**Background**

Film schools and small film crews need steady pictures from the air with the reflex cameras they already own. They want an octocopter: an eight-rotor camera drone with a three-axis gimbal. A small workshop will build it to order, about 50 a year. Crews carry it in a van, fly it from rough fields and service it with hand tools.

**Goals**

- Carry cameras of up to 1.5 kg. The usual one is a reflex with an 18-55 mm zoom, 123 mm wide, 94 mm high and 129 mm long, with a 1/4-20 UNC tripod thread.
- Turn the camera round without limit, roll it 40° either way, and tilt it from 25° up to straight down, at 200°/s or more.
- With camera and aircraft level, keep the aircraft out of the picture up to 25° above the horizon, whichever way the camera looks.
- Hover for at least 6 minutes with the heaviest camera.
- Give thrust of at least 1.6 times the take-off weight with that camera.

**Constraints**

- No more than 1.6 m across the propeller tips, so that it fits the van.
- No more than 11.5 kg at take-off with the heaviest camera.
- On level ground, at least 40 mm under the levelled camera and its mount.
- Survive a landing at 3 g with a quarter of that load sideways.
- Work outdoors in dust and light spray. No sealing class is asked for.
- Parts, bought and made, should cost no more than EUR 7,000 an aircraft at this volume, without the camera.

---

**What the brief loads**

I start from 8.3 kg, the middle of what I expect. Adding up the pieces with the usual 0.8 kg camera gives 9.6 kg: frame 3.8, packs 1.5, rotors 0.9, legs 0.5, gimbal and camera 2.9. The heaviest camera makes it 10.3 kg, or 101 N, and I size for that.

At 3 g each leg takes 152 N down and 38 N sideways. The lowered skid lies 89 mm outside its pivot and 339 mm below it, so the leg sees 0.152 × 89 + 0.038 × 339 = 26 N m (25 N m with the usual camera).

**Eight rotors in one plane**

Four arms with a propeller above and below each would be compact. But a lower propeller hangs about 75 mm under the arms. At the 1.6 m limit its tip stands only 16° above the lens's horizon, well inside the picture. So all eight stand above a flat ring of arms.

Fourteen-inch propellers on a 1,050 mm circle leave 46 mm between tips and span 1,406 mm. Each motor gives 23 N, 184 N in all. Full thrust takes about 0.45 N m, above the motor's 0.35 N m continuous rating but below its 0.5 N m peak, so it is for climbing only.

Two 5 Ah six-cell packs in parallel feed them. I estimate 62 A in the hover and keep a quarter of the charge in reserve: 7.5 Ah / 62 A = 7.3 minutes.

**Arms and hub**

The arms are bought carbon tube, 20 × 1 mm. At the outer clamp a rotor bends its arm with 23 × 0.397 = 9.1 N m. With a section modulus of 270 mm³ that is 34 MPa.

Two 2 mm plates, 24 mm apart, hold each arm in two clamps. Carbon sheet would be stiffer. The price aim decides for phenolic laminate, routed with ordinary cutters, in the plates, decks and dome ribs. Parts that need more stiffness, such as battery trays and gear plates, are laser-cut 6061 aluminium.

Twenty clamps and sixteen saddle halves an aircraft make 1,000 and 800 a year, enough for simple moulds in PA6-GF30. Knees, elbows and rib feet come only in hundreds, so they are sintered in PA12 without tools.

The dome's ribs alone would leave the electronics open to spray. So a hood lies over them, held by the crown's screws. It is vacuum-formed from 1 mm ABS sheet, which draws down to about 0.7 mm, and needs only a wooden mould. It ends 40 mm above the arms' axes, where it clears the raised knees and leaves the dome's foot bolts within reach.

**Legs that leave the picture**

Fixed legs must reach below the camera and would cross its view. These swing up 73°, until the skids lie near the arms.

A servo straight on the leg's shaft would have to hold 26 N m with a 3.2 N m stall. Instead it turns a 10 mm crank through 190°, from about 4° past one dead centre to 4° past the other. Lowered, the servo ends 2° short of the link's stop in the base, still past dead centre, so the landing presses the link towards the stop. The link's lever is then 14 mm: 26 / 0.014 = 1.9 kN. Of this the servo's gears see at most 1,900 × 0.01 × sin 4.5° = 1.5 N m, if they give way until the link meets the stop. The landing pushes on the link, whose 5 mm pins bear in eyes 4 mm thick: 1,900 / 20 = 95 MPa.

Lifting a leg of about 0.25 kg, centred some 0.1 m out, takes 0.25 N m. At the shortest lever of 12.7 mm the servo sees at most 0.2 N m of its 1 N m rating.

Horns, cranks and leg shafts are 7075. Two dowels carry each base's load into its gear plate; one stands in a slot, so their distance need not be exact.

**Turning 1.5 kg without backlash**

A camera 30 mm off balance needs 1.5 × 9.81 × 0.03 = 0.44 N m. The flat 32 mm motor alone gives 0.025 N m, enough for an offset of 1.7 mm. A 100:1 strain-wave gear brings it to 0.025 × 100 × 0.72 = 1.8 N m at 240°/s, against the reducer's rating of 2.4. The 4.8 N m peak exceeds that rating and is for starts only. At speed and rated torque the winding needs 5.1 V for current and 15.7 V for back EMF, which the packs supply at their nominal 22.2 V. The brief's 200°/s needs 5.1 + 13.1 = 18.2 V, or 3.0 V a cell, so it holds as they empty.

Pan, roll and tilt share one cartridge: seat, drive plate, locknut and two 45 × 55 × 6 bearings. The roll's pair is worst off, with 87 N and an estimated 15 N m at 3 g on bearings 6.5 mm apart. I estimate a static safety of 3, provided that the ground shim between the inner rings gives its preload.

**Hollow arm and yoke**

The shells must be stiff and carry cables inside. Sintered nylon of the same wall would be some 40 times softer than aluminium. Moulded carbon needs moulds and handwork that 50 a year hardly repay. I choose A356 investment castings with walls of 1.6 and 1.7 mm, and 0.8 mm of stock on every locating face. The tilt axis lies 52 mm ahead of the pan axis, which helps to balance arm and yoke about it.

The gimbal hangs on four rubber buffers. Its aluminium spider passes over the rails, so they catch it if the rubber tears.

**Power and signals across the joints**

A slip ring round the pan joint allows endless turning. Roll is limited, so its loom passes through a bent steel tube and flexes only in the hollow heel. The gimbal draws up to 5.6 A; its fuse is 6.3 A, and the slip ring bears 8 A. O-rings and a gasket seal the covers.

Motors, gears, bearings, controllers, servos, packs and slip ring are bought. The small cable splitters are hardly a stock item and will be made to order.

**Building and servicing**

The hub is built upside down on its top plate; the arms slide into their clamps, and the bottom plate closes it. Saddles are tightened with their backs on equal blocks on a flat table, clear of the nuts, so that the motors stand upright. The undercarriage is assembled on the bench and bolted on before the decks and the dome with its hood; after these the gimbal goes in as a unit by four rail screws. Propellers come last. The hood hides the flight controller, so the antenna's lead gets a spare loop of about 150 mm under the crown, which is not drawn: its plug is fitted or freed while the dome is held above its place. Each joint's cover comes off with its circuit board, on a loop of cable.

**Check against the brief**

- Camera of 1.5 kg: the drives have the torque; the roll bearings' margin is to be tested. The usual camera fits between the cheeks, but clears the screw heads on one side by less than 1 mm. If it touches, the tray's middle slot gives 12 mm more.
- Movement: met. Pan endless, roll ±45°, tilt 30° up to 90° down, 240°/s at rated torque and nominal voltage.
- Clear view: met when level. The lowest line, from lens mount to motor saddle, is 28° up. Leaning in fast flight uses up this margin.
- Hover: 7.3 minutes estimated, to be tested.
- Thrust: 184 / 101 = 1.8, to be tested.
- Span: met, 1,406 mm.
- Mass: 10.3 kg estimated, to be weighed. That is well above my first figure, largely because of the aluminium.
- Ground clearance: met with the gimbal level and the cradle centred, 48 mm against 40. At the bottom of its balancing slots about 42 mm is left. The legs' play and flex under the weight could take the other 2 and have to be worked out; if they do, the struts must be longer. Rolled 45°, the yoke would reach below the skids, and there are no brakes. If levelling were left to the pilot and forgotten, the aircraft could tip over with its propellers turning. So the flight controller itself must keep roll and tilt level whenever the legs are down. The model doesn't show this function yet, and no aircraft is released until it has been seen to do so. Landing with a gimbal that has failed while rolled is not solved: how to do it safely has to be worked out, and the model has nothing for it.
- Landing: to be tested. I estimate 95 MPa where the link's pins bear and 210 to 230 MPa in the leg shaft.
- Dust and spray: to be tested. The gimbal's joints are sealed, but the slip ring has only a skirt round it. The hood covers the electronics under the dome, but the rim of its bore on the crown plate and the crown's grommet round the antenna's lead still need silicone, which isn't in the model yet. The hood's edge stands 26 mm above the hub and 31 mm outside the nearest box on it: atan(26 / 31) = 40°, so spray that falls more steeply than this misses them all. Dust and flatter spray can still reach the receiver, the regulators and the video sender, which need covers that have yet to be designed. They also reach the power board between the hub's plates, which are open at the sides, so its solder joints are lacquered. The speed controllers' cooling under the hood has to be tested too.
- Price: not costed, so EUR 7,000 isn't shown to be kept. All parts have to be quoted and added up before release. Laminate plates, bought tube, hobby servos and one shared joint design serve it.

Three more clearances are tight: about 8 mm between raised strut and arm, 6 mm between lowered skids and yoke, and 6 mm between raised knees and hood. All need checking on the first aircraft.

design.py (build123d, millimetres) builds the pieces and their assembly, and ends with product, the parts list, where each made piece names the folder of its shop programs. Its other words: bodies: what moves as one, the first standing still; joins: how the copies of a body hold; joints: a tree, each at 0 in the pose drawn; stops: copies that meet at the end of a range; loops: pins that close a linkage; couples: gears, screws, belts and cables; cables: drawn only; order: each copy with the way it comes from, and how far; show: about six seconds of the product at work; yearly: how many are made in a year; spec: the ratings, loads, sizes and flows of such a product; drives: what moves each axis; tools: tool points with their payload; balances: it walks, flies, swims or balances; unit: two parts of one bought reducer or screw. Part 1 of 4:

FILE: design.py
"""Flat octocopter with retracting legs and a three-axis camera gimbal. The nose points to -y."""

import functools
import math

from build123d import *


CARBON = "phenolic laminate"
UP = (Align.CENTER, Align.CENTER, Align.MIN)
DOWN = (Align.CENTER, Align.CENTER, Align.MAX)
M2_CLEAR, M25_CLEAR, M3_CLEAR, M4_CLEAR = 2.2, 2.7, 3.4, 4.5
PILOT_D = 2.4  # for 2.9 thread-forming screws in aluminium
M3_CLOSE, LEAD_IN = 3.1, 0.3  # a hole that locates its screw; the chamfer of a small fit
COUNTERSINK_D, DRAFT = 6.8, 1
WIDE_WASHER_D, WIDE_WASHER_T = 9, 0.8  # ISO 7093, where the bolts that clamp an arm bear on nylon

# Hub and arms. Heights count from the plane of the arms.
ARM_Z = 333
ARM_ANGLES = [22.5 + 45 * k for k in range(8)]
ARM_D, ARM_L = 20, 500
ARM_WALL, ARM_START = 1, 50
PLATE_T, HUB_GAP = 2, 24
HUB_FACE = HUB_GAP / 2 + PLATE_T
LOBE_R, LOBE_W, LOBE_ROOT, SCALLOP_R = 146, 38, 124, 111
HUB_HOLE_D, WINDOW_R, WINDOW_D, VENT_R, VENT_D = 94, 90, 20, 45, 18
ARM_WINDOW_L, ARM_WINDOW_W = 46, (26, 16, 16, 26, 26, 16, 16, 26)  # along each arm between its clamps, narrow beside the retracts' screws
CLAMP_W, CLAMP_T, CLAMP_BOLTS, CLAMP_SLIT, CLAMP_LEAD_IN = 36, 10, 27, 0.8, 0.7
CLAMP_CORE, CLAMP_CORE_L, CLAMP_CORES = (4.5, 3), 3, 17  # in the thick corners; the band over the arm stays whole
DRIVER_HOLE_D = 7  # over the retracts' screws
INNER_CLAMP_R, OUTER_CLAMP_R = 62, 128

# Rotors
MOTOR_R = 525
SADDLE_D, SADDLE_H, SADDLE_FLANGE, SADDLE_WALL, SADDLE_BOLTS, SADDLE_RIBS = 52, 13, 4, 2, 43, 9
SADDLE_BOSS_D, SADDLE_BOSS_H = 10, 1.5  # round a bolt; its flank runs out into both ribs
SADDLE_CORE, SADDLE_CORES = (8.5, 3.5), 15.5  # cored from the arm's side, so that the back stays whole between the bolts
SLEEVE_W, SLEEVE_T, SLEEVE_Z, SLEEVE_BEND = 12, 7, 4.5, 11  # round the three phase leads
SLEEVE_OUT = SADDLE_D / 2 + 0.3
MOTOR_PLATE_T = 2.5
MOTOR_VENT_R, MOTOR_VENT_D = 11, 7  # under the motor's base
MOTOR_Z = SADDLE_H + MOTOR_PLATE_T
MOTOR_HOLES = [(9.5, 45), (12.5, 135), (9.5, 225), (12.5, 315)]  # outrunner base, M3 on 19 and 25
CAN_D, CAN_FROM, CAN_TO, CONE_TO, PROP_SEAT, STUD_TO = 35, 12.5, 45, 52, 59, 82
PROP_D, PROP_PITCH, PROP_HUB_D, PROP_HUB_H, STUD_D = 356, 119, 25, 11, 5  # 14 x 4.7 inch
BLADE = [(6, 17, 8), (24, 21, 6.5), (46, 28, 4.8), (72, 32, 3.8), (102, 31, 3), (132, 25, 2.4), (160, 17, 1.7), (PROP_D / 2, 7, 1)]  # radius, chord, thickness
PROP_ANGLES = [-15, -20, -30, -10, -25, -35, 12, -20]

# Dome
RIB_CENTRE, RIB_R, RIB_W, RIB_GAP, RIB_END = (42, 13), 102, 14, 10, 20
RIB_TAB_R, RIB_TAB_L, RIB_SPACER_ANGLE = 35, 8, 43
FOOT_T, FOOT_BOLT = 2, (137, 23)
CROWN_Z, CROWN_GAP, CROWN_D, CROWN_RING_D, CROWN_POST_R = 113, 12, 96, 80, 30
HOOD_T, HOOD_GAP, HOOD_LOW, HOOD_BORE = 0.7, 1, 40, 53  # its edge clears the raised knees and the way to the foot bolts; its bore passes the mast's foot
MAST_R, MAST_ANGLE, MAST_D, MAST_L, MAST_SEAT, MAST_LEAD_R = 22, 157.5, 4, 88, 8, 9
MAST_FOOT_D, MAST_FOOT_H, MAST_HEAD_D, MAST_HEAD_H, ANTENNA_D, ANTENNA_H = 7, 17, 30, 12.5, 46, 6

# Decks and electrics
DECK_POST_R, DECK_POST, DECK_STANDOFF = 62, 40, 15
ESC_DECK_D, ESC_DECK_RING_D, TOP_DECK_W = 200, 138, 100
ESC_DECK_Z = HUB_FACE + DECK_POST
TOP_DECK_Z = ESC_DECK_Z + PLATE_T + DECK_STANDOFF
ESC_R, ESC_SIZE = 75, (46, 25, 10)
PHASE_PLUG_SIZE, SUPPLY_PLUG_SIZE = (5, 13, 5.5), (5, 10, 5.5)  # what stands out of MR30 and XT30 pairs
CONTROLLER_SIZE, RECEIVER_SIZE, REGULATOR_SIZE, SENDER_SIZE = (38, 51, 19), (40, 26, 12), (26, 22, 13), (34, 24, 12)
RECEIVER_Y, REGULATOR_Y, SENDER_R, FLIGHT_REGULATOR_R = 88, -92, 93, 96
POWER_D, POWER_T, POWER_HOLE_R, POWER_SPACER = 78, 2, 23, 5
POWER_PAD_R, POWER_PAD_ANGLE, PACK_PAD, AUX_PAD, FLIGHT_PAD_Y, CAN_PAD_Y, VIDEO_PAD_Y = 33, 9, (16, 5), (3, 20), 25.5, 15, 26.5
PACK_LEAD_D, ESC_LEAD_D = 4.4, 2.2
PACK_GROMMET, GIMBAL_GROMMET = (20, 15, 25), (12, 8, 16)  # hole, bore and flange
TIE_X, TIE_W, TIE_H = 74, 9.4, 6.6  # inside the tie that holds a pack's leads
GIMBAL_PLUG_AT, GIMBAL_PLUG_SIZE = (27, -46), (10, 12, 8)
POWER_Z = -HUB_GAP / 2 + POWER_SPACER

# Packs
PACK_SIZE, PACK_X, PACK_Y = (60, 130, 43), 229, 11
TRAY_CLAMP_R, TRAY_IN, TRAY_OUT, TRAY_L, TRAY_WINDOW = 244, 180, PACK_X + PACK_SIZE[0] / 2, 140, (24, 40)
GRIP_SIZE = (16, 110, 2)  # hook-and-loop strips under a pack
STRAP_W, STRAP_T = 16, 1.2
PLUG_X, PLUG_Y, PLUG_SIZE = 189, 48, (10, 21, 22)  # XT90
SOCKET_FLANGE, SOCKET_BOLTS = (13, 38, 3), 30

# Legs
GEAR_Y, GEAR_T, GEAR_TOP_X, GEAR_X, GEAR_CORNER_Z, GEAR_LOW_Z = 107, 3, 91, 102, -46, -58
GEAR_SLOTS = [(6, -41, 15), (13, -35, 24), (22, -33.5, 22), (31, -32, 19), (40, -30.5, 16), (49, -29, 13), (57.5, -27, 11), (65.5, -24, 10), (73.5, -22, 9)]  # middle and length
GEAR_SLOT_W, GEAR_SLOT_LEAN, GEAR_LOBE = 5.5, 20, (-49, 8)
GEAR_SCREW_X, GEAR_SCREW_Z = 53, -18
GEAR_DOWELS, GEAR_DOWEL_D, GEAR_DOWEL_L = [(-1.5, -28), (35, -18)], 4, 10  # one on each side of the crank; they take the link's force
GEAR_DOWEL_FLOAT = 0.3  # either way: the first dowel stands in a slot that points at the second
PIVOT_X, PIVOT_Z = 80, -36
LEG_D, LEG_WALL, LEG_PLAY, LEG_BORE, SHAFT_L, SHAFT_WALL, SHAFT_LEAD_IN = 12, 1, 0.4, 12.1, 224, 2, 0.8
BUSH_D, BUSH_L, BUSH_FLANGE_D, BUSH_FLANGE_T = 14, 4, 20, 1
KNEE_Y, RISER_ANGLE, RISER_REACH, RISER_FROM, RISER_L = 97, 60, 72, 10, 52
STRUT_REACH, STRUT_DROOP, STRUT_SPLAY, STRUT_FROM = 332, 13.5, 13.5, 10  # raised, a strut clears its arm by 7.8
KNEE_L, KNEE_W, KNEE_T, KNEE_BOLT, KNEE_WEB, KNEE_EYE, KNEE_VENT = 42, 19, 17, 23, 3, 8, 13
ELBOW_L, ELBOW_SPIGOT = 9.5, 16
LUG_D, LUG_T, LUG_SOCKET, LUG_SOCKET_W, PIN_D = 18, 16.5, 28, 15, 4
LUG_TO = GEAR_Y - BUSH_FLANGE_T - 0.2

# Retracts. A landing at 3 g with a quarter of that sideways puts 25 N m on a leg and 1.8 kN on its link. The crank's drum passes this to the base through a close bush,
# in which it tilts less than the servo's grommets give. The servo's end point is set 2 degrees short of the link's stop, and so still past dead centre.
HORN_R, HORN_ANGLE, LEG_SWING = 16.8, 140, 73.1  # lowered, the skids clear the yoke at any roll and pan
CRANK_R, CRANK_D, CRANK_T, CRANK_SKIRT, CRANK_WALL = 10, 28, 10, 5.8, 3
CRANK_BUSH_D, CRANK_BUSH_L, CRANK_PLAY = 32, 15, 0.08
CRANK_FROM, CRANK_SWING = 185, 190  # from 4 degrees past one dead centre to 4 past the other
LINK_T, LINK_W, LINK_EYE, LINK_PIN_D, SHOULDER_L, SHOULDER_SUNK = 4, 7, 9, 5, 6, 1.8
SERVO_X, SERVO_Z, SERVO_CUSHION = 18, -34, 1.2
SERVO_L, SERVO_W, SERVO_EARS, SERVO_EAR_T, SERVO_UP, SERVO_DOWN, SERVO_AXIS = 40.4, 20, 54.5, 2.5, 10, 26.7, 10.1  # standard servo
SERVO_HOLES = [(x, y) for x in (-34.85, 14.65) for y in (-5, 5)]  # 49.5 x 10
SERVO_TOP, SERVO_DISC_D, SERVO_DISC_HOLE_R, CRANK_BORE, CRANK_SUNK = 16.4, 20, 7, 6, 3.2  # 25-tooth disc, M3 on 14
BASE_T, BASE_WEB, BASE_RIB, BASE_CORNER, BASE_WING_Y, BASE_POST, BASE_PILOT_L = 2, 3, 8, 4.2, 88, (7, 17), 5.5
BASE_BOLTS = [(-GEAR_SCREW_X, 92), (-18, 80), (GEAR_SCREW_X, 77), (GEAR_SCREW_X, 92)]
CRANK_FACE = 87.8
CRANK_BACK = CRANK_FACE - CRANK_T
SERVO_Y = CRANK_BACK - SERVO_TOP
BASE_BACK, SERVO_SEAT = CRANK_BACK - CRANK_SKIRT, SERVO_Y + SERVO_EAR_T + SERVO_CUSHION

# Gimbal suspension
RAIL_X, RAIL_Z, RAIL_D, RAIL_WALL, RAIL_PLUG_L, RAIL_PLUG_FLANGE = 50, -44, 12, 1, 12, 1.5
RAIL_CLIP_Y, RAIL_CLIP_W, RAIL_CLIP_BOLTS, RAIL_CLIP_WALL, RAIL_CLIP_EAR = 64, 8, 20, 2, 3.5
BUFFER_X, BUFFER_Y, BUFFER_D, BUFFER_H, BUFFER_SEAT = 65, 50, 15, 15, 2  # outside the rails, so that the gimbal rocks at over 8 Hz
DAMPER_T, GIMBAL_PLATE_T, GIMBAL_ARM_ROOT, GIMBAL_ARM_TIP, GIMBAL_PAD_D = 4, 6, 12, 6, 11
DAMPER_Z = RAIL_Z - RAIL_D / 2 - RAIL_CLIP_WALL
GIMBAL_PLATE_Z = DAMPER_Z + BUFFER_SEAT + BUFFER_H
POST_D, POST_TUBE_D, POST_BORE, POST_FOOT, POST_HEAD, POST_PILOT_D, POST_PILOT_L, POST_ACCESS_D = 41, 25, 21, 3, 5, 24, 1.8, 6
GIMBAL_LEAD_D, RAIL_TIE_Y = 3.2, -90

# Gimbal shells, about the pan axis
PAN, TILT = 18.5, 16
ROLL_RANGE, TILT_UP, TILT_DOWN = 45, 30, 90
PAN_Z, AXIS_Z, ROLL_Y, TILT_Y, YOKE_X = -113, -281, 113, -52, 152
DRUM_D, DRUM_T, DRUM_EDGE = 100, 41, 5
YOKE_WALL, PAN_ARM_WALL, CORE_PRINT = 1.7, 1.6, 8  # the melt runs further in the yoke
SHELL_STOCK, LAND_D = 0.8, 74  # cast on every face that locates a seat, cap or disc, and machined off
PAN_D, PAN_T, PAN_NECK_D, PAN_EDGE = 102, 35.5, 94, 3
HEEL_D, HEEL_T, HEEL_Y = 92, 37, 192
YOKE_H, YOKE_T, YOKE_BEND, YOKE_CROWN, YOKE_CORNER = 70, 30, 90, 3, 9
PAN_ARM_W, PAN_ARM_T, PAN_ARM_BEND, PAN_ARM_CROWN, PAN_ARM_CORNER = 62, 28, 96, 2, 7
BLEND = 3
CAP_D, CAP_T, CAP_PROUD, CAP_SCREW_R, CAP_BOSS_D, CAP_BOSS_H = 72, 1.2, 1.7, 30.5, 30, 13
CAP_LIP, CAP_LIP_T, CAP_BORE, CAP_LEAD_IN, COLLAR_H = 3.7, 1.8, 72.2, 0.6, 3.4
CAP_SEAL, CAP_GROOVE_D, CAP_GROOVE_W, CAP_SEAL_AT = (70, 1), 70.5, 1.5, 1.75  # O-ring, squeezed 15%
ADAPTER_D, ADAPTER_WALL, ADAPTER_T, ADAPTER_SKIRT = 100, 1.5, 2, 11.5

# Joint cartridge. Places count along its axis, from the drum's capped face to the output disc.
BUS_ANGLE, INDEX_PLUG_ANGLE = -12, 157  # of a board's side connectors
BOARD_D, BOARD_T, BOARD_HOLE_R, BOARD_HOLE_ANGLES, PAD_T = 42, 1, 17.5, (42, 180, 305), 0.5
FLAT_D, FLAT_L, FLAT_SHAFT, FLAT_PILOT, FLAT_HOLE_R = 32, 17, 4, 10, 11  # flat motor, three M3 on 22
MAGNET_D, MAGNET_T, HOLDER_D, HOLDER_T, HOLDER_SUNK = 6, 1.5, 8, 2.3, 1  # 0.8 over the encoder, which sees 65 to 85 mT
DRIVE_AT, DRIVE_D, DRIVE_FLANGE, DRIVE_STEP, DRIVE_HUB_D, DRIVE_NIP = 21.5, 70, 2, 1.5, 32, 0.5
SPLINE_AT, SPLINE_D, SPLINE_W, SPLINE_HOLE_R, SPLINE_TAP = 26, 30, 4, 12.75, 4  # size 8 strain-wave set
CASE_BORE, CASE_D, CASE_TO = 21.4, 23, 44.2  # the wall that keeps the grease on the flexspline
GEAR_SEAL, GEAR_GROOVE_D, GEAR_GROOVE_W, GEAR_SEAL_AT = (CASE_D, 1.5), 25.6, 1.85, 42.7  # O-ring that runs on that wall, squeezed 13%
MOUNT_D, MOUNT_T, MOUNT_FLOOR, MOUNT_HOLE_R, MOUNT_EAR, MOUNT_RECESS_D = 31.4, 1.2, 2.3, 19, 7, 52  # the motor's flange
WAVE_HUB_D, DAM_D, DAM_H, RUNNING_GAP = 8.3, 11, 1.8, 0.2
FLEX_D, FLEX_AT, FLEX_GAP, FLEX_BOSS_D, FLEX_BOSS_T, FLEX_HOLE_R, RATIO = 20.2, 45, 0.5, 12.5, 2.5, 4.5, 100
BEARING_BORE, BEARING_D, BEARING_W, BEARING_STOP, SHIM_T, OUTER_LAND, INNER_LAND = 45, 55, 6, 43, 0.5, 52.4, 47.6  # 6709
INNER_SHIM_T, INNER_SHIM_STOCK = 0.4, 0.05  # nominal; each is ground 0.01 to 0.02 thinner than the gap that its pair of bearings leaves with the play taken up
SEAT_D, SEAT_TO, BOND = 66, 44, 0.3
WAIST_D, WAIST_FROM, WAIST_TO = 58, 30, 39  # lightens the seat between its two bonded lands
KEY_R, KEY_ANGLE, KEY_D, KEY_L, KEY_PLAY, SEAT_TURNS = 34.2, 225, 2, 5, 0.5, (0, 0, 180, 0)  # a dowel in a cast notch clocks each seat: pan, roll, tilt, idle
INDEX_R, INDEX_ANGLE, INDEX_D, INDEX_L, INDEX_LEAD_HOLE_D = 30.7, 270, 3, 16, 4.5  # the pan's magnet meets its switch when the camera looks at the nose
STOP_R, STOP_W, STOP_H, STOP_BEYOND = 31, 3.6, 2, 4  # grooves that stop roll and tilt so many degrees beyond their range
DISC_FROM, DISC_AT, OUT_HOLE_R = 45, 48, 16
SHAFT_FROM, SHAFT_BORE, SHAFT_FLOOR, CUP_ROOM_D, THREAD_FROM, THREAD_TO, THREAD_PITCH, RELIEF_D, RELIEF_W = 25.6, 41.4, 41, 23.2, 27.5, 30.4, 0.75, 44, 1.5
RING_GROOVE_D, RING_GROOVE_W, RING_D, RING_T, RING_GAP = 43, 0.9, 49, 0.8, 3  # spiral retaining ring for a 44 shaft
LOCKNUT_D, LOCKNUT_T, NOTCH_W, NOTCH_H = 50, 3, 4, 1
LOOM_HOLE_D, LOOM_D = 8.5, 3  # the sensor's and the slip ring's plugs are 7.6 x 2
GUIDE_R, GUIDE_ANGLE, GUIDE_D, GUIDE_WALL, GUIDE_TO = 18.2, 210, 4, 0.3, 55  # the tube that takes the loom through the roll joint
GUIDE_BEND, GUIDE_BEND_R, GUIDE_TAIL, GUIDE_SLEEVE = 60, 12, 4, (3, 5, 0.5)  # a sleeve's length on the tube and on the loom, and its wall
GUIDE_SWING, GUIDE_SLOT_W, HEEL_SLOT_W = ROLL_RANGE + STOP_BEYOND + 3, 5, 7
BUS_HUB_R, BUS_HUB_ANGLE, BUS_HUB_SIZE = 28, 150, (11, 23, 6)
SLIP_BORE, SLIP_D, SLIP_H, SLIP_GAP, SLIP_LEAD_R = CAP_D + 0.1, 94, 6, 0.5, 41
BOOT_ANGLE, BOOT_W, BOOT_H, BOOT_TO = -60, 5, 4, 56  # of the slip ring's lead
SEAT_FROM = DRIVE_AT + DRIVE_FLANGE + DRIVE_NIP
SPACER_FROM = DRIVE_AT + DRIVE_FLANGE + DRIVE_STEP
BEARINGS_AT = (BEARING_STOP - BEARING_W, BEARING_STOP - 2 * BEARING_W - SHIM_T)
INNER_RINGS_AT = (BEARINGS_AT[0], BEARINGS_AT[0] - BEARING_W - INNER_SHIM_T)
STANDOFF_L, IDLE_STANDOFF_L = DRIVE_AT + CAP_PROUD - CAP_T, 25
ROLL_SCREW_ANGLES, IDLE_FLOOR = (300, 0, 60, 120), 43
HEEL_PAD_T, HEEL_OPENING, HEEL_BOSS_D, HEEL_BOSS_H, HEEL_SPOT = 3, 52, 6, 5, (7, 0.5)
HEEL_PILOT_D, HEEL_PILOT_L, HEEL_RELIEF_D = CAP_D + 0.05, 2.5, 73.6  # centres the roll's disc, and clears the seat's turning flange
GASKET_T, GASKET_SQUEEZED = 1.5, 1.2
HEEL_PAD_AT = HEEL_Y - ROLL_Y - DISC_AT - HEEL_PAD_T

# Cradle, about the tilt axis: y to the rear, z up
DISC_X = YOKE_X - DISC_AT
UPRIGHT_W, UPRIGHT_T, UPRIGHT_TOP, UPRIGHT_LOW, UPRIGHT_TRAVEL, UPRIGHT_BOLT, UPRIGHT_LEAN = 20, 6, 46, -38, 14, -31, 18
CHEEK_GAP, CHEEK_T, BRACE_D, BRACE_T, BRACE_BOLT = 10, 2.5, 28, 2, (7, -7.5)
CHEEK_X = DISC_X - UPRIGHT_T - CHEEK_GAP - CHEEK_T
CHEEK_EYES = [(64, -2), (36, 1)]
TRAY_Z = -38
TRAY_T, TRAY_Y, TRAY_W, TRAY_END_W, TRAY_BOLTS, TRAY_SLIDE = 6, 22, 44, 30, 18, 24
LENS_X, LENS_Y, LENS_Z, LENS_D, LENS_L = -12, -4, -1, 68, 72
TRIPOD_D, TRIPOD_Y = 6.35, 22  # 1/4-20 UNC
UPRIGHT_HOLE_D = 5
TRAY_TAP, TRAY_ACROSS, TRIPOD_SLOT_W, TRAY_WINDOWS = 10, 12, 6.6, ((-50, 46), (60, 26))
SENSOR_X, SENSOR_SIZE = 33, (24, 20, 7)


def polar(radius, angle):
    return radius * math.cos(math.radians(angle)), radius * math.sin(math.radians(angle))


def ring_of(radius, count, start=0):
    return [polar(radius, start + 360 / count * k) for k in range(count)]


def beside_arm(radius, side, angle):
    """A point so far along the arm at that angle, and so far to its left."""
    return tuple(Vector(radius, side).rotate(Axis.Z, angle))[:2]


def clamp_holes(radius, angles=ARM_ANGLES):
    return [beside_arm(radius, side * CLAMP_BOLTS / 2, angle) for angle in angles for side in (-1, 1)]


def half_section(*points):
    """Half of a round piece's section, as (radius, height)."""
    with BuildSketch(Plane.XZ, mode=Mode.PRIVATE) as half:
        with BuildLine():
            Polyline(*points, close=True)
        make_face()
    return half.sketch


def strut_way(side):
    """The direction of a raised leg's front (-1) or rear (1) strut."""
    level, across = polar(1, STRUT_SPLAY)
    out, down = polar(level, STRUT_DROOP)
    return Vector(out, side * across, -down)


def link_ends(crank, leg):
    """The right retract's two pins, with crank and leg so far on their way down."""
    return (Vector(SERVO_X, CRANK_FACE, SERVO_Z) + Vector(CRANK_R, 0, 0).rotate(Axis.Y, -CRANK_FROM - crank),
            Vector(PIVOT_X, CRANK_FACE, PIVOT_Z) + Vector(HORN_R, 0, 0).rotate(Axis.Y, leg - HORN_ANGLE))


PACK_PADS = [[(side * PACK_PAD[0], side * way * PACK_PAD[1]) for way in (-1, 1)] for side in (1, -1)]  # plus, minus
ESC_PADS = [[polar(POWER_PAD_R, angle + way * POWER_PAD_ANGLE) for way in (1, -1)] for angle in ARM_ANGLES]
RISER_WAY = Vector(1, 0, 0).rotate(Axis.Y, -RISER_ANGLE)
KNEE_ANGLE = strut_way(1).get_angle(-RISER_WAY)
STRUT_L = STRUT_REACH - STRUT_FROM - ELBOW_L
SHAFT_HOLES = (SHAFT_L / 2 - KNEE_Y, SHAFT_L / 2 + KNEE_Y)
SERVO_DISC_HOLES = ring_of(SERVO_DISC_HOLE_R, 2, 50)
CRANK_PIN, HORN_PIN = link_ends(0, 0)
LINK_L = round((HORN_PIN - CRANK_PIN).length, 2)
SKID_L = round(2 * (KNEE_Y + STRUT_REACH * strut_way(1).Y - ELBOW_L))
RAIL_L = 2 * (GEAR_Y - RAIL_PLUG_FLANGE)
POST_H = GIMBAL_PLATE_Z - (PAN_Z + DISC_AT + ADAPTER_T)
RIB_SPACER = tuple(Vector(RIB_CENTRE) + Vector(polar(RIB_R - RIB_W / 2, RIB_SPACER_ANGLE)))[:2]
BOARD_HOLES = [polar(BOARD_HOLE_R, angle) for angle in BOARD_HOLE_ANGLES]
STOP_ARCS = [(-ROLL_RANGE, 2 * ROLL_RANGE), (180 - UPRIGHT_LEAN - TILT_DOWN, TILT_UP + TILT_DOWN)]  # start and sweep
TIE_HOLES = [(x * TIE_X, y * (TIE_W + 1) / 2) for x in (-1, 1) for y in (-1, 1)]
OUT_HOLES, POST_HOLES = ring_of(OUT_HOLE_R, 6), ring_of(OUT_HOLE_R, 6, 30)
ROLL_HOLES, HEEL_HOLES = [polar(OUT_HOLE_R, angle) for angle in ROLL_SCREW_ANGLES], [polar(OUT_HOLE_R, 180 - angle) for angle in ROLL_SCREW_ANGLES]
MOUNT_HOLES, FLAT_HOLES, SPLINE_HOLES = ring_of(MOUNT_HOLE_R, 3), ring_of(FLAT_HOLE_R, 3, 30), ring_of(SPLINE_HOLE_R, 6)
GUIDE_AT, KEY_AT = polar(GUIDE_R, GUIDE_ANGLE), polar(KEY_R, KEY_ANGLE)
CAP_HOLES, INDEX_AT = ring_of(CAP_SCREW_R, 6), polar(INDEX_R, INDEX_ANGLE)
BASE_HOLES = [(side * x, side * y) for side in (-1, 1) for x, y in BASE_BOLTS]
BUFFERS = [(x * BUFFER_X, y * BUFFER_Y) for x in (-1, 1) for y in (-1, 1)]
RAIL_CLIPS = [(x * RAIL_X, y * RAIL_CLIP_Y) for x in (-1, 1) for y in (-1, 1)]
RAIL_CLIP_HOLES = [(x + side * RAIL_CLIP_BOLTS / 2, y) for x, y in RAIL_CLIPS for side in (-1, 1)]
GEAR_SCREWS = [(side * GEAR_SCREW_X, GEAR_SCREW_Z) for side in (-1, 1)]
CHEEK_BOLT = polar(UPRIGHT_BOLT, 90 + UPRIGHT_LEAN)
TRAY_HOLES = [TRAY_Y + side * TRAY_BOLTS / 2 for side in (-1, 1)]

# Each drum's capped face, with z toward its output
PAN_AT = Plane((0, 0, PAN_Z), (1, 0, 0), (0, 0, 1))
ROLL_AT = Plane((0, ROLL_Y, AXIS_Z), (-1, 0, 0), (0, 1, 0))
TILT_AT = Plane((YOKE_X, TILT_Y, AXIS_Z), (0, 0, 1), (-1, 0, 0))
IDLE_AT = Plane((-YOKE_X, TILT_Y, AXIS_Z), (0, 0, -1), (1, 0, 0))
HEEL_AT = Plane((0, HEEL_Y, AXIS_Z), (1, 0, 0), (0, -1, 0))
YOKE_DRUMS = (ROLL_AT, TILT_AT, IDLE_AT)


# Airframe


def hub_outline(open_arms):
    with BuildSketch(mode=Mode.PRIVATE) as star:
        with BuildLine():
            for angle in ARM_ANGLES:
                lobe = [beside_arm(r, side * LOBE_W / 2, angle) for r, side in ((LOBE_ROOT, -1), (LOBE_R, -1), (LOBE_R, 1), (LOBE_ROOT, 1))]
                Polyline(*lobe)
                ThreePointArc(lobe[-1], polar(SCALLOP_R, angle + 22.5), beside_arm(LOBE_ROOT, -LOBE_W / 2, angle + 45))
        make_face()
        fillet([v for v in star.vertices() if Vector(v).length < LOBE_R], 3)
        fillet([v for v in star.vertices() if Vector(v).length > LOBE_R], 9)
        with Locations(clamp_holes(INNER_CLAMP_R) + clamp_holes(OUTER_CLAMP_R)):
            Circle(M3_CLEAR / 2, mode=Mode.SUBTRACT)
        with Locations(ring_of(WINDOW_R, 4, 45) + ring_of(WINDOW_R, 2)):
            Circle(WINDOW_D / 2, mode=Mode.SUBTRACT)
        for k in open_arms:
            with Locations(polar((INNER_CLAMP_R + OUTER_CLAMP_R) / 2, ARM_ANGLES[k])):
                RectangleRounded(ARM_WINDOW_L, ARM_WINDOW_W[k], 7, rotation=ARM_ANGLES[k], mode=Mode.SUBTRACT)
    return star.sketch


def make_hub_top_plate():
    with BuildPart() as plate:
        extrude(hub_outline((0, 1, 3, 4, 5, 7)), PLATE_T)  # a regulator and the video sender stand over the other two arms
        Hole(HUB_HOLE_D / 2)
        with Locations(ring_of(DECK_POST_R, 4, 45)):
            Hole(M3_CLEAR / 2)
        with Locations(BASE_HOLES):
            Hole(DRIVER_HOLE_D / 2)
    return plate.part


def make_hub_bottom_plate():
    with BuildPart() as plate:
        extrude(hub_outline(range(8)), PLATE_T)
        with Locations(ring_of(VENT_R, 8)[:-1]):  # the gimbal's socket has the last one's place
            Hole(VENT_D / 2)
        with Locations(ring_of(WINDOW_R, 2, 90)):
            Hole(WINDOW_D / 2)
        with Locations(ring_of(POWER_HOLE_R, 4, 45) + TIE_HOLES + BASE_HOLES):
            Hole(M3_CLEAR / 2)
        with Locations(ring_of(PACK_PAD[0], 2)):
            Hole(PACK_GROMMET[0] / 2)
        with Locations((0, -AUX_PAD[1])):
            Hole(GIMBAL_GROMMET[0] / 2)
    return plate.part


def tube(diameter, wall, length, holes=(), hole_d=0):
    with BuildPart() as stock:
        with BuildSketch(Plane.YZ):
            Circle(diameter / 2)
            Circle(diameter / 2 - wall, mode=Mode.SUBTRACT)
        extrude(amount=length)
        for x in holes:
            with Locations((x, 0, 0)):
                Hole(hole_d / 2)
    return stock.part


def make_arm():
    return tube(ARM_D, ARM_WALL, ARM_L)


def clamp_bore(reach):
    """The arm's way along x, with its lead-in at +x, and the slit at -y."""
    r, mouth = ARM_D / 2, CLAMP_T / 2
    with BuildPart(mode=Mode.PRIVATE) as bore:
        with BuildSketch():
            Polygon((-mouth - 2, 0), (reach, 0), (reach, r + CLAMP_LEAD_IN), (mouth, r + CLAMP_LEAD_IN), (mouth - CLAMP_LEAD_IN, r), (-mouth - 2, r), align=None)
        revolve(axis=Axis.X)
        with Locations((-mouth - 2, 0, 0)):
            Box(reach + mouth + 2, CLAMP_W / 2 + 2, CLAMP_SLIT, align=(Align.MIN, Align.MAX, Align.CENTER))
    return bore.part


def make_arm_clamp():
    """A collar about x; the bolt at -y draws its slit shut."""
    with BuildPart() as clamp:
        with BuildSketch():
            RectangleRounded(CLAMP_T, CLAMP_W, 2)
        extrude(amount=HUB_GAP / 2, taper=DRAFT)
        with BuildSketch(Plane.XY.offset(HUB_GAP / 2)):  # cored
            with GridLocations(0, CLAMP_CORES, 1, 2):
                SlotOverall(*CLAMP_CORE)
        extrude(amount=-CLAMP_CORE_L, taper=DRAFT, mode=Mode.SUBTRACT)
        with GridLocations(0, CLAMP_BOLTS, 1, 2):
            Cone(M3_CLOSE / 2 + 0.1, M3_CLOSE / 2 + 0.25, HUB_GAP / 2, align=UP, mode=Mode.SUBTRACT)
        mirror(about=Plane.XY)
        add(clamp_bore(CLAMP_T), mode=Mode.SUBTRACT)
    return clamp.part


def make_motor_saddle():
    """A round flange with a half sleeve for the arm, a swept rib along the rim at each end, and one on each side of a bolt."""
    rim, sleeve, top = SADDLE_D / 2, ARM_D / 2 + SADDLE_WALL, SADDLE_H - CLAMP_SLIT / 2
    with BuildPart() as saddle:
        with BuildSketch(Plane.YZ):
            with BuildLine():
                Polyline((sleeve, top), (0, top), (0, 0), (rim + 1, 0), (rim + 1, SADDLE_FLANGE), (rim - 3, SADDLE_FLANGE))
                RadiusArc((rim - 3, SADDLE_FLANGE), (sleeve, top), 16)
            make_face()
            mirror(about=Plane.YZ)
        extrude(amount=rim + 1, both=True)
        with BuildSketch(Plane.XY.offset(SADDLE_WALL)):
            Circle(rim - SADDLE_WALL - 0.3)
            Rectangle(SADDLE_RIBS + 2 * SADDLE_WALL + 0.5, SADDLE_D, mode=Mode.SUBTRACT)
            Rectangle(SADDLE_D, 2 * sleeve - 0.2, mode=Mode.SUBTRACT)
        with BuildSketch(Plane.XY.offset(SADDLE_FLANGE)):  # the room round the bolts, between their ribs
            Rectangle(SADDLE_RIBS - 0.5, SADDLE_D + 2)
            Rectangle(SADDLE_D, 2 * sleeve - 0.2, mode=Mode.SUBTRACT)
        extrude(amount=SADDLE_H, taper=-DRAFT, mode=Mode.SUBTRACT)
        with Locations((0, 0, SADDLE_FLANGE)), GridLocations(0, SADDLE_BOLTS, 1, 2):
            Cone(SADDLE_BOSS_D / 2, SADDLE_BOSS_D / 2 - SADDLE_BOSS_H, SADDLE_BOSS_H, align=UP)
        Cone(rim, rim - SADDLE_H * math.tan(math.radians(DRAFT)), SADDLE_H, align=UP, mode=Mode.INTERSECT)
        with BuildSketch(Plane.XY.offset(SADDLE_WALL)):  # cored, with webs in line with the bolts' ribs
            with GridLocations(SADDLE_RIBS + SADDLE_WALL, SADDLE_CORES, 5, 2):
                RectangleRounded(*SADDLE_CORE, 1.2)
            Circle(rim - SADDLE_WALL - 0.3, mode=Mode.INTERSECT)
        extrude(amount=SADDLE_H, taper=-DRAFT, mode=Mode.SUBTRACT)
        floors = saddle.faces().filter_by(Plane.XY).filter_by_position(Axis.Z, SADDLE_WALL, SADDLE_WALL)
        fillet(floors.edges(), SADDLE_WALL / 2)
        with Locations((0, 0, SADDLE_H)):
            Cylinder(ARM_D / 2, SADDLE_D + 2, rotation=(0, 90, 0), mode=Mode.SUBTRACT)
        with GridLocations(0, SADDLE_BOLTS, 1, 2):
            Hole(M3_CLEAR / 2)
    return saddle.part


def make_motor_plate():
    with BuildPart() as plate:
        Cylinder(SADDLE_D / 2, MOTOR_PLATE_T, align=UP)
        with Locations([(0, 0), *ring_of(MOTOR_VENT_R, 4)]):
            Hole(MOTOR_VENT_D / 2)
        with GridLocations(0, SADDLE_BOLTS, 1, 2):
            Hole(M3_CLEAR / 2)
        with Locations([Pos(*polar(*hole)) * Rot(180, 0, 0) for hole in MOTOR_HOLES]):
            CounterSinkHole(M3_CLEAR / 2, COUNTERSINK_D / 2, counter_sink_angle=90)
    return plate.part


def make_dome_rib():
    """Lies flat: x is the distance from the hub's centre, y the height."""
    with BuildPart() as rib:
        with BuildSketch() as outline:
            with Locations(RIB_CENTRE):
                Circle(RIB_R)
                Circle(RIB_R - RIB_W, mode=Mode.SUBTRACT)
            with Locations((RIB_CENTRE[0], HUB_FACE + FOOT_T)):
                Rectangle(2 * RIB_R, CROWN_Z - HUB_FACE - FOOT_T, align=Align.MIN, mode=Mode.INTERSECT)
            with Locations((RIB_END, CROWN_Z - CROWN_GAP)):
                Rectangle(RIB_CENTRE[0] - RIB_END, CROWN_GAP, align=Align.MIN)
            with Locations((RIB_TAB_R, CROWN_Z)):
                Rectangle(RIB_TAB_L, 2 * PLATE_T)
            fillet([v for v in outline.vertices() if abs(v.Y - CROWN_Z) < 0.01 and abs(v.X - RIB_TAB_R) < RIB_TAB_L / 2 + 0.01], 1.3)
            with Locations(FOOT_BOLT, RIB_SPACER):
                Circle(M3_CLEAR / 2, mode=Mode.SUBTRACT)
        extrude(amount=PLATE_T)
    return rib.part


def make_dome_hood():
    """Formed from sheet. It lies on the crown plate and round the ribs; heights count from the plane of the arms."""
    inside, top = RIB_R + HOOD_GAP, CROWN_Z + PLATE_T
    outside, middle = inside + HOOD_T, (top + HOOD_LOW) / 2

    def on_arc(radius, height):
        return RIB_CENTRE[0] + math.sqrt(radius ** 2 - (height - RIB_CENTRE[1]) ** 2), height

    with BuildPart() as hood:
        with BuildSketch(Plane.XZ):
            with BuildLine():
                Polyline(on_arc(inside, top), (HOOD_BORE / 2, top), (HOOD_BORE / 2, top + HOOD_T), on_arc(outside, top + HOOD_T))
                ThreePointArc(on_arc(outside, top + HOOD_T), on_arc(outside, middle), on_arc(outside, HOOD_LOW))
                Line(on_arc(outside, HOOD_LOW), on_arc(inside, HOOD_LOW))
                ThreePointArc(on_arc(inside, HOOD_LOW), on_arc(inside, middle), on_arc(inside, top))
            make_face()
        revolve(axis=Axis.Z)
        with Locations(ring_of(CROWN_POST_R, 8)):
            Hole(M3_CLEAR / 2)
    return hood.part


def make_rib_foot():
    """Lies under the outer clamp's bolts; its lug stands between two ribs."""
    lug, high = FOOT_BOLT[0] - OUTER_CLAMP_R, FOOT_BOLT[1] - HUB_FACE
    with BuildPart() as foot:
        with BuildSketch():
            RectangleRounded(CLAMP_T, CLAMP_W, 4)
            with Locations((lug, 0)):
                RectangleRounded(RIB_W + 1, RIB_GAP + 2 * PLATE_T + 1, 1.5)
            with GridLocations(0, CLAMP_BOLTS, 1, 2):
                Circle(M3_CLEAR / 2, mode=Mode.SUBTRACT)
        extrude(amount=FOOT_T)
        with Locations((0, 0, FOOT_T)), GridLocations(0, CLAMP_BOLTS, 1, 2):  # the washers lie flush
            Box(CLAMP_T, WIDE_WASHER_D + 0.6, WIDE_WASHER_T, align=DOWN, mode=Mode.SUBTRACT)
        with BuildSketch(Plane.XZ):
            with Locations((lug, 0)):
                Rectangle(9, high, align=(Align.CENTER, Align.MIN))
            with Locations((lug, high)):
                Circle(4.5)
                Circle(M3_CLEAR / 2, mode=Mode.SUBTRACT)
        extrude(amount=RIB_GAP / 2, both=True)
    return foot.part


def make_crown_plate():
    with BuildPart() as plate:
        with BuildSketch():
            Circle(CROWN_D / 2)
            with PolarLocations(RIB_TAB_R, 8, ARM_ANGLES[0]), GridLocations(0, RIB_GAP + PLATE_T, 1, 2):
                SlotOverall(RIB_TAB_L + 5, PLATE_T + 0.2, mode=Mode.SUBTRACT)
        extrude(amount=PLATE_T)
        with Locations(polar(MAST_LEAD_R, MAST_ANGLE)):  # passes the antenna's plug
            Hole(GIMBAL_GROMMET[0] / 2)
        with Locations(ring_of(CROWN_POST_R, 8) + [polar(MAST_R, MAST_ANGLE)]):
            Hole(M3_CLEAR / 2)
    return plate.part


def make_crown_ring():
    with BuildPart() as ring:
        Cylinder(CROWN_RING_D / 2, PLATE_T, align=UP)
        Hole(RIB_END - 1)
        with Locations(ring_of(CROWN_POST_R, 8)):
            Hole(M3_CLEAR / 2)
    return ring.part


def make_mast():
    with BuildPart() as mast:
        Cylinder(MAST_D / 2, MAST_L, align=UP)
    return mast.part


def make_mast_foot():
    with BuildPart() as foot:
        Cylinder(MAST_FOOT_D / 2, MAST_FOOT_H, align=UP)
        chamfer(foot.edges().sort_by(Axis.Z)[-1], 0.5)
        Hole(1.5)
        with Locations((0, 0, MAST_FOOT_H)):
            Hole(MAST_D / 2 + 0.05, MAST_SEAT)
    return foot.part


def make_mast_head():
    """The antenna's table, at z = 0, with its socket below."""
    with BuildPart() as head:
        Cylinder(MAST_HEAD_D / 2, 2, align=DOWN)
        Cylinder(MAST_FOOT_D / 2 - 0.5, MAST_HEAD_H, align=DOWN)
        with Locations(Pos(0, 0, -MAST_HEAD_H) * Rot(180, 0, 0)):
            Hole(MAST_D / 2 + 0.05, MAST_SEAT)
    return head.part


def make_controller_deck():
    """A ring with a finger for each speed controller; cooling air and leads pass between them."""
    with BuildPart() as deck:
        with BuildSketch() as outline:
            Circle(ESC_DECK_RING_D / 2)
            with PolarLocations(ESC_R, 8, ARM_ANGLES[0]):
                RectangleRounded(ESC_DECK_D - 2 * ESC_R, ESC_SIZE[1] + 1, 4)
            fillet([v for v in outline.vertices() if abs(Vector(v).length - ESC_DECK_RING_D / 2) < 0.01 and abs(v.Y) > 1], 4)
            with PolarLocations(ESC_R + 3, 8, ARM_ANGLES[0]):  # between its strips of tape
                SlotOverall(ESC_SIZE[0] - 12, 12, mode=Mode.SUBTRACT)
        extrude(amount=PLATE_T)
        Hole(HUB_HOLE_D / 2)
        with Locations(ring_of(DECK_POST_R, 4, 45)):
            Hole(M3_CLEAR / 2)
    return deck.part


def make_avionics_deck():
    with BuildPart() as deck:
        with BuildSketch():
            RectangleRounded(TOP_DECK_W, TOP_DECK_W, 6)
            with PolarLocations(TOP_DECK_W / 2 - 14, 4):
                SlotOverall(56, 16, rotation=90, mode=Mode.SUBTRACT)
            RectangleRounded(CONTROLLER_SIZE[0] - 16, CONTROLLER_SIZE[1] - 16, 5, mode=Mode.SUBTRACT)
            with Locations(ring_of(DECK_POST_R, 4, 45)):
                Circle(M3_CLEAR / 2, mode=Mode.SUBTRACT)
        extrude(amount=PLATE_T)
    return deck.part


def make_battery_tray():
    """Drawn for the right side, about the hub's centre. A wing carries the pack's socket."""
    ear, inner, wing = polar(TRAY_CLAMP_R, ARM_ANGLES[0]), PACK_X - PACK_SIZE[0] / 2, PLUG_Y - SOCKET_FLANGE[1] / 2 - 1
    nose = [(ear[0] - 12, ear[1] - 6), (ear[0] - 12, ear[1] + 18), (ear[0] + 4, ear[1] + 18), (TRAY_OUT, TRAY_L / 2 - 10)]
    with BuildPart() as tray:
        with BuildSketch() as outline:
            with BuildLine():
                Polyline((inner, wing), (TRAY_IN, wing), (TRAY_IN, TRAY_L / 2), *nose, *((x, -y) for x, y in nose[::-1]), (inner, 10 - TRAY_L / 2), close=True)
            make_face()
            fillet(outline.vertices(), 6)
            with Locations(clamp_holes(TRAY_CLAMP_R, (-ARM_ANGLES[0], ARM_ANGLES[0]))):
                Circle(M3_CLEAR / 2, mode=Mode.SUBTRACT)
            with Locations((PACK_X, 0)), GridLocations(0, TRAY_WINDOW[1] + 6, 1, 3):
                RectangleRounded(*TRAY_WINDOW, 8, mode=Mode.SUBTRACT)
            with Locations((PLUG_X, PLUG_Y)):
                RectangleRounded(PLUG_SIZE[0] + 0.2, PLUG_SIZE[1] + 0.2, 1.5, mode=Mode.SUBTRACT)
                with GridLocations(0, SOCKET_BOLTS, 1, 2):
                    Circle(M3_CLEAR / 2, mode=Mode.SUBTRACT)
        extrude(amount=PLATE_T)
    return tray.part


def make_power_board():
    with BuildPart() as board:
        Cylinder(POWER_D / 2, POWER_T, align=UP)
        with Locations(ring_of(POWER_HOLE_R, 4, 45)):
            Hole(1.6)
        for pairs, diameter in ((PACK_PADS, PACK_LEAD_D), (ESC_PADS, ESC_LEAD_D)):
            with Locations([pad for pads in pairs for pad in pads]):
                Hole(diameter / 2)
    return board.part


# Legs


def make_gear_plate():
    """Lies flat: y is the height. Its top edge bears under the hub."""
    floating, fixed = GEAR_DOWELS
    toward = Vector(fixed) - Vector(floating)
    with BuildPart() as plate:
        with BuildSketch() as outline:
            with BuildLine():
                Polyline((-GEAR_X, GEAR_CORNER_Z), (-GEAR_TOP_X, -HUB_FACE), (GEAR_TOP_X, -HUB_FACE), (GEAR_X, GEAR_CORNER_Z))
                ThreePointArc((GEAR_X, GEAR_CORNER_Z), (0, GEAR_LOW_Z), (-GEAR_X, GEAR_CORNER_Z))
            make_face()
            fillet(outline.vertices(), 4)
            with Locations((-RAIL_X, GEAR_LOBE[0]), (RAIL_X, GEAR_LOBE[0])):
                Circle(GEAR_LOBE[1])
            with Locations(floating):
                SlotCenterToCenter(2 * GEAR_DOWEL_FLOAT, GEAR_DOWEL_D, rotation=math.degrees(math.atan2(toward.Y, toward.X)), mode=Mode.SUBTRACT)
            with Locations(fixed):
                Circle(GEAR_DOWEL_D / 2, mode=Mode.SUBTRACT)
            with Locations(*GEAR_SCREWS, (-RAIL_X, RAIL_Z), (RAIL_X, RAIL_Z)):
                Circle(M3_CLEAR / 2, mode=Mode.SUBTRACT)
            for side in (-1, 1):
                with Locations((side * PIVOT_X, PIVOT_Z)):
                    Circle(BUSH_D / 2, mode=Mode.SUBTRACT)
                for x, z, length in GEAR_SLOTS:
                    with Locations((side * x, z)):
                        SlotOverall(length, GEAR_SLOT_W, rotation=90 + side * GEAR_SLOT_LEAN, mode=Mode.SUBTRACT)
        extrude(amount=GEAR_T)
    return plate.part


def link_stop():
    """The middle of the round rib on which the link lies when its leg is down."""
    pin, horn = (Vector(end.X, end.Z) for end in link_ends(CRANK_SWING, LEG_SWING))
    along, x = (horn - pin).normalized(), GEAR_DOWELS[1][0]
    beside = pin + along.rotate(Axis.Z, 90) * (LINK_W + BASE_RIB) / 2
    return x, beside.Y + (x - beside.X) * along.Y / along.X


def base_comb(left, ribs, ring_r=0):
    """The base's flange from `left` on, with ribs for its screws, two deep ones for the dowels, and between these the crank's ring. Inside corners have the cutter's radius."""
    right, deep = GEAR_SCREW_X + BASE_RIB / 2, (GEAR_DOWELS[0], link_stop())
    with BuildSketch(mode=Mode.PRIVATE) as comb:
        with Locations((left, -HUB_FACE)):
            Rectangle(right - left, BASE_T, align=(Align.MIN, Align.MAX))
        with Locations([(x, -HUB_FACE) for x in ribs]):
            RectangleRounded(BASE_RIB, BASE_RIB, 1.5, align=(Align.CENTER, Align.MAX))
        for x, z in deep:
            with Locations((x, z)):
                Circle(BASE_RIB / 2)
                Rectangle(BASE_RIB, -HUB_FACE - z, align=(Align.CENTER, Align.MIN))
        if ring_r:
            Polygon(*deep, *((x, -HUB_FACE) for x, _ in deep[::-1]), align=None)
            with Locations((SERVO_X, SERVO_Z)):
                Circle(ring_r)
            fillet([comb.vertices().sort_by_distance((x, z - BASE_RIB / 2, 0))[0] for x, z in deep], BASE_CORNER)
        fillet([v for v in comb.vertices() if abs(v.Y + HUB_FACE + BASE_T) < 0.01 and left + 1 < v.X < right - 1], BASE_CORNER)
    return comb.sketch

def make_retract_base():
    """Hangs under the hub: a ring for the crank's bush on a web with the servo's two posts, and a flange whose ribs take the gear plate and stop the link."""
    ring_r, right, left = CRANK_BUSH_D / 2 + CRANK_WALL, GEAR_SCREW_X + BASE_RIB / 2, BASE_BOLTS[1][0] - BASE_RIB / 2
    web_r, posts = ring_r + 0.5, [(SERVO_X + x, SERVO_Z) for x, _ in SERVO_HOLES[::2]]
    centre, corners = Vector(SERVO_X, SERVO_Z), (Vector(left, SERVO_Z - BASE_POST[1] / 2 - 0.5), Vector(right, -HUB_FACE - BASE_RIB))
    rim = [centre + (corner - centre).normalized().rotate(Axis.Z, hand * math.degrees(math.acos(web_r / (corner - centre).length))) * web_r for corner, hand in zip(corners, (1, -1))]
    with BuildPart() as base:
        with BuildSketch(Plane.XZ.offset(-BASE_BACK)):
            with BuildLine():
                Polyline(rim[0], corners[0], (left, -HUB_FACE), (right, -HUB_FACE), corners[1], rim[1])
                ThreePointArc(rim[1], centre - Vector(0, web_r), rim[0])
            make_face()
        extrude(amount=-BASE_WEB)
        for start, end, comb in ((BASE_BACK + BASE_WEB, BASE_BACK + CRANK_BUSH_L, base_comb(left, (BASE_BOLTS[1][0], GEAR_SCREW_X), ring_r)),
                                 (BASE_BACK + CRANK_BUSH_L, BASE_WING_Y, base_comb(left, (GEAR_SCREW_X,))),
                                 (BASE_WING_Y, GEAR_Y, base_comb(-right, (-GEAR_SCREW_X, GEAR_SCREW_X)))):
            extrude(Plane.XZ.offset(-start) * comb, end - start, dir=(0, 1, 0))
        with BuildSketch(Plane.XZ.offset(-SERVO_SEAT)):
            with Locations(posts):
                RectangleRounded(*BASE_POST, 2)
        extrude(amount=SERVO_SEAT - BASE_BACK)
        with Locations(Pos(SERVO_X, BASE_BACK, SERVO_Z) * Rot(-90, 0, 0)):
            Cylinder(CRANK_BUSH_D / 2, CRANK_BUSH_L, align=UP, mode=Mode.SUBTRACT)
        with Locations([Pos(SERVO_X + x, SERVO_SEAT, SERVO_Z + z) * Rot(90, 0, 0) for x, z in SERVO_HOLES]):
            Hole(PILOT_D / 2, BASE_PILOT_L)
        with Locations([Pos(x, y, -HUB_FACE) for x, y in BASE_BOLTS] + [Pos(x, GEAR_Y, z) * Rot(-90, 0, 0) for x, z in GEAR_SCREWS]):
            Hole(1.5, BASE_RIB)
        with Locations([Pos(x, GEAR_Y, z) * Rot(-90, 0, 0) for x, z in GEAR_DOWELS]):
            Hole(GEAR_DOWEL_D / 2, GEAR_DOWEL_L - 1)
    return base.part


def add_pin_seat(at):
    """M4 for a shoulder screw, whose shoulder stands in a counterbore."""
    with Locations((*at, CRANK_T)):
        CounterBoreHole(2, LINK_PIN_D / 2, SHOULDER_SUNK)


def make_crank():
    """A drum on the servo's disc, over which its skirt reaches back to lengthen the bearing."""
    with BuildPart() as crank:
        with Locations((0, 0, -CRANK_SKIRT)):
            Cylinder(CRANK_D / 2, CRANK_SKIRT + CRANK_T, align=UP)
        chamfer(crank.edges().filter_by(GeomType.CIRCLE), 0.4)
        Cylinder((SERVO_DISC_D + 0.5) / 2, CRANK_SKIRT, align=DOWN, mode=Mode.SUBTRACT)
        Hole(CRANK_BORE / 2)
        with Locations([(x, y, CRANK_T) for x, y in SERVO_DISC_HOLES]):
            CounterBoreHole(M3_CLEAR / 2, CRANK_BORE / 2, CRANK_SUNK)
        add_pin_seat((CRANK_R, 0))
    return crank.part


def pivot_lug(thickness):
    """Its bore runs along z, the riser's socket along x, and its pin along y."""
    height = KNEE_Y + thickness - LUG_TO
    with BuildPart() as lug:
        with BuildSketch() as outline:
            Circle(LUG_D / 2)
            Polygon((0, -LUG_D / 2), (LUG_SOCKET, -LUG_SOCKET_W / 2), (LUG_SOCKET, LUG_SOCKET_W / 2), (0, LUG_D / 2), align=None)
            fillet(outline.vertices().group_by(Axis.X)[-1], 1)
        extrude(amount=thickness)
        Hole(LEG_BORE / 2)
        with Locations(Pos(LUG_SOCKET, 0, height) * Rot(0, 90, 0)):
            Hole(LEG_BORE / 2, LUG_SOCKET - RISER_FROM)
        with Locations(Pos(0, 0, height) * Rot(90, 0, 0)):
            Hole(PIN_D / 2)
    return lug.part


def make_pivot_lug():
    return pivot_lug(LUG_T)


def make_leg_horn():
    """One piece with the lug of its end. The long hub takes the link's force up to the bush, and the shaft has no hole where it bends most."""
    lug = pivot_lug(LUG_TO - CRANK_FACE)
    with BuildPart() as horn:
        with BuildSketch(Plane.XY.rotated((0, 0, RISER_ANGLE - HORN_ANGLE))):
            lean = math.degrees(math.acos((LUG_D - LINK_EYE) / 2 / HORN_R))
            hub, tip = Vector(polar(LUG_D / 2, lean)), Vector(HORN_R, 0) + Vector(polar(LINK_EYE / 2, lean))
            with BuildLine():
                Line(hub, tip)
                ThreePointArc(tip, (HORN_R + LINK_EYE / 2, 0), (tip.X, -tip.Y))
                Line((tip.X, -tip.Y), (hub.X, -hub.Y))
                ThreePointArc((hub.X, -hub.Y), (-LUG_D / 2, 0), hub)
            make_face()
        extrude(amount=CRANK_T)
        Hole(LEG_BORE / 2)
        add_pin_seat(polar(HORN_R, RISER_ANGLE - HORN_ANGLE))
        with Locations((0, 0, CRANK_T)):
            add(lug)
    return horn.part


def make_knee():
    """The strut's socket runs along x, the riser's at the knee's angle; a web joins them. Epoxy goes in by a vent in each."""
    ends = [(KNEE_L, 0), polar(KNEE_L, -KNEE_ANGLE)]

    def limbs(width, short):
        with BuildSketch(mode=Mode.PRIVATE) as shape:
            Circle(width / 2)
            for angle in (0, -KNEE_ANGLE):
                Rectangle(KNEE_L - short, width, rotation=angle, align=(Align.MIN, Align.CENTER))
        return shape.sketch

    with BuildPart() as knee:
        extrude(limbs(KNEE_W, 0), KNEE_T / 2, both=True)
        with BuildSketch():
            with BuildLine():
                Polyline((0, 0), ends[0], (KNEE_L, -KNEE_W / 2 - 2), tuple(Vector(KNEE_L, KNEE_W / 2 + 2).rotate(Axis.Z, -KNEE_ANGLE))[:2], ends[1], close=True)
            make_face()
        extrude(amount=KNEE_WEB / 2, both=True)
        with BuildSketch(Plane.XY.offset(-KNEE_T / 2), Plane.XY.offset(KNEE_T / 2)):
            add(limbs(KNEE_W - 6, 3))
            Circle(KNEE_EYE / 2 + 1.5, mode=Mode.SUBTRACT)
        extrude(amount=0.8, both=True, mode=Mode.SUBTRACT)
        Hole(KNEE_EYE / 2)
        for angle in (0, -KNEE_ANGLE):
            with Locations(Rot(0, 0, angle) * Pos(KNEE_L, 0, 0) * Rot(0, 90, 0)):
                Cylinder((LEG_D + LEG_PLAY) / 2, KNEE_L - STRUT_FROM, align=DOWN, mode=Mode.SUBTRACT)
            with Locations(polar(KNEE_BOLT, angle)):
                Hole(M3_CLEAR / 2)
            with Locations(polar(KNEE_VENT, angle)):
                Hole(1.25)
    return knee.part


def make_riser():
    return tube(LEG_D, LEG_WALL, RISER_L, [KNEE_BOLT - STRUT_FROM], M3_CLEAR)


def make_strut():
    return tube(LEG_D, LEG_WALL, STRUT_L, [KNEE_BOLT - STRUT_FROM], M3_CLEAR)


def shaft_blank():
    with BuildPart(mode=Mode.PRIVATE) as blank:
        add(tube(LEG_D, SHAFT_WALL, SHAFT_L))
        chamfer(blank.edges().filter_by(GeomType.CIRCLE).group_by(SortBy.RADIUS)[-1], SHAFT_LEAD_IN)
    return blank.part


def make_leg_shaft():
    with BuildPart() as shaft:
        add(shaft_blank())
        with Locations([(x, 0, 0) for x in SHAFT_HOLES]):
            Hole(PIN_D / 2)
    return shaft.part


def make_skid():
    return tube(LEG_D, LEG_WALL, SKID_L)


def make_skid_elbow():
    """A corner as thick as the tubes, with a spigot for the skid along x and one for the strut."""
    with BuildPart() as elbow:
        Sphere(LEG_D / 2 + 0.2)
        with Locations([Rot(0, 0, angle) * Rot(0, 90, 0) for angle in (0, 90 - STRUT_SPLAY)]):
            Cylinder(LEG_D / 2, ELBOW_L, align=UP)
            Cylinder(LEG_D / 2 - LEG_WALL - LEG_PLAY / 2, ELBOW_L + ELBOW_SPIGOT, align=UP)
    return elbow.part


def make_retract_link():
    with BuildPart() as link:
        with BuildSketch():
            with Locations((LINK_L / 2, 0)):
                Rectangle(LINK_L, LINK_W)
            with Locations((0, 0), (LINK_L, 0)):
                Circle(LINK_EYE / 2)
        extrude(amount=LINK_T)
        with Locations((0, 0), (LINK_L, 0)):
            Hole(LINK_PIN_D / 2)
    return link.part


# Gimbal suspension


def make_rail():
    return tube(RAIL_D, RAIL_WALL, RAIL_L)


def make_rail_plug():
    with BuildPart() as plug:
        Cylinder(RAIL_D / 2, RAIL_PLUG_FLANGE, align=UP)
        Cylinder(RAIL_D / 2 - RAIL_WALL - 0.05, RAIL_PLUG_L, align=UP)
        chamfer(plug.edges().sort_by(Axis.Z)[-1], 0.5)
        Hole(1.5)
    return plug.part


def make_rail_clip():
    """A slit collar round a rail, whose axis is y."""
    outside = RAIL_D / 2 + RAIL_CLIP_WALL
    with BuildPart() as clip:
        with BuildSketch(Plane.XZ):
            Circle(outside - 0.1)
            with Locations((0, -outside)):
                Rectangle(RAIL_CLIP_BOLTS + 6, outside + RAIL_CLIP_EAR, align=(Align.CENTER, Align.MIN))
            Circle(RAIL_D / 2, mode=Mode.SUBTRACT)
            Rectangle(RAIL_CLIP_BOLTS, 1, align=(Align.MIN, Align.CENTER), mode=Mode.SUBTRACT)
        extrude(amount=RAIL_CLIP_W / 2, both=True)
        with GridLocations(RAIL_CLIP_BOLTS, 0, 2, 1):
            Hole(M3_CLEAR / 2)
    return clip.part


def make_damper_plate():
    """A bar across under both rails, with an ear for a buffer at each end."""
    outer, inner = RAIL_X + RAIL_CLIP_BOLTS / 2, RAIL_X - RAIL_CLIP_BOLTS / 2
    front, back, pad = RAIL_CLIP_Y - RAIL_CLIP_W / 2, RAIL_CLIP_Y + RAIL_CLIP_W / 2, GIMBAL_PAD_D / 2
    with BuildPart() as plate:
        with BuildSketch() as outline:
            with BuildLine():
                Polyline((0, back), (outer + 3, back), (BUFFER_X + pad, BUFFER_Y + pad), (BUFFER_X + pad, BUFFER_Y - pad), (BUFFER_X - pad, BUFFER_Y - pad), (inner, front), (0, front))
                mirror(about=Plane.YZ)
            make_face()
            fillet([v for v in outline.vertices() if abs(v.X) > 1], 4)
        extrude(amount=DAMPER_T)
        with Locations([(x, y) for x, y in BUFFERS if y > 0]):
            Hole(M4_CLEAR / 2)
        with Locations([(x, y) for x, y in RAIL_CLIP_HOLES if y > 0]):
            Hole(1.5)
    return plate.part


def make_buffer_seat():
    """Lifts a buffer, so that the gimbal plate clears the rails by 3."""
    return ring(M4_CLEAR, BUFFER_D, 0, BUFFER_SEAT)


def make_gimbal_plate():
    """Four tapered arms from the post to the buffers. They pass over the rails, which catch the gimbal if the rubber tears."""
    reach = math.hypot(BUFFER_X, BUFFER_Y)
    with BuildPart() as plate:
        with BuildSketch() as outline:
            Circle(POST_D / 2)
            with Locations([Rot(0, 0, math.degrees(math.atan2(y, x))) for x, y in BUFFERS]):
                Polygon((OUT_HOLE_R, -GIMBAL_ARM_ROOT / 2), (reach, -GIMBAL_ARM_TIP / 2), (reach, GIMBAL_ARM_TIP / 2), (OUT_HOLE_R, GIMBAL_ARM_ROOT / 2), align=None)
            fillet([v for v in outline.vertices() if abs(Vector(v).length - POST_D / 2) < 0.01 and abs(v.Y) > 1], 4)
            with Locations(BUFFERS):
                Circle(GIMBAL_PAD_D / 2)
        extrude(amount=GIMBAL_PLATE_T)
        Hole(POST_PILOT_D / 2)
        with Locations(BUFFERS):
            Hole(M4_CLEAR / 2)
        with Locations(POST_HOLES):
            Hole(M3_CLEAR / 2)
    return plate.part
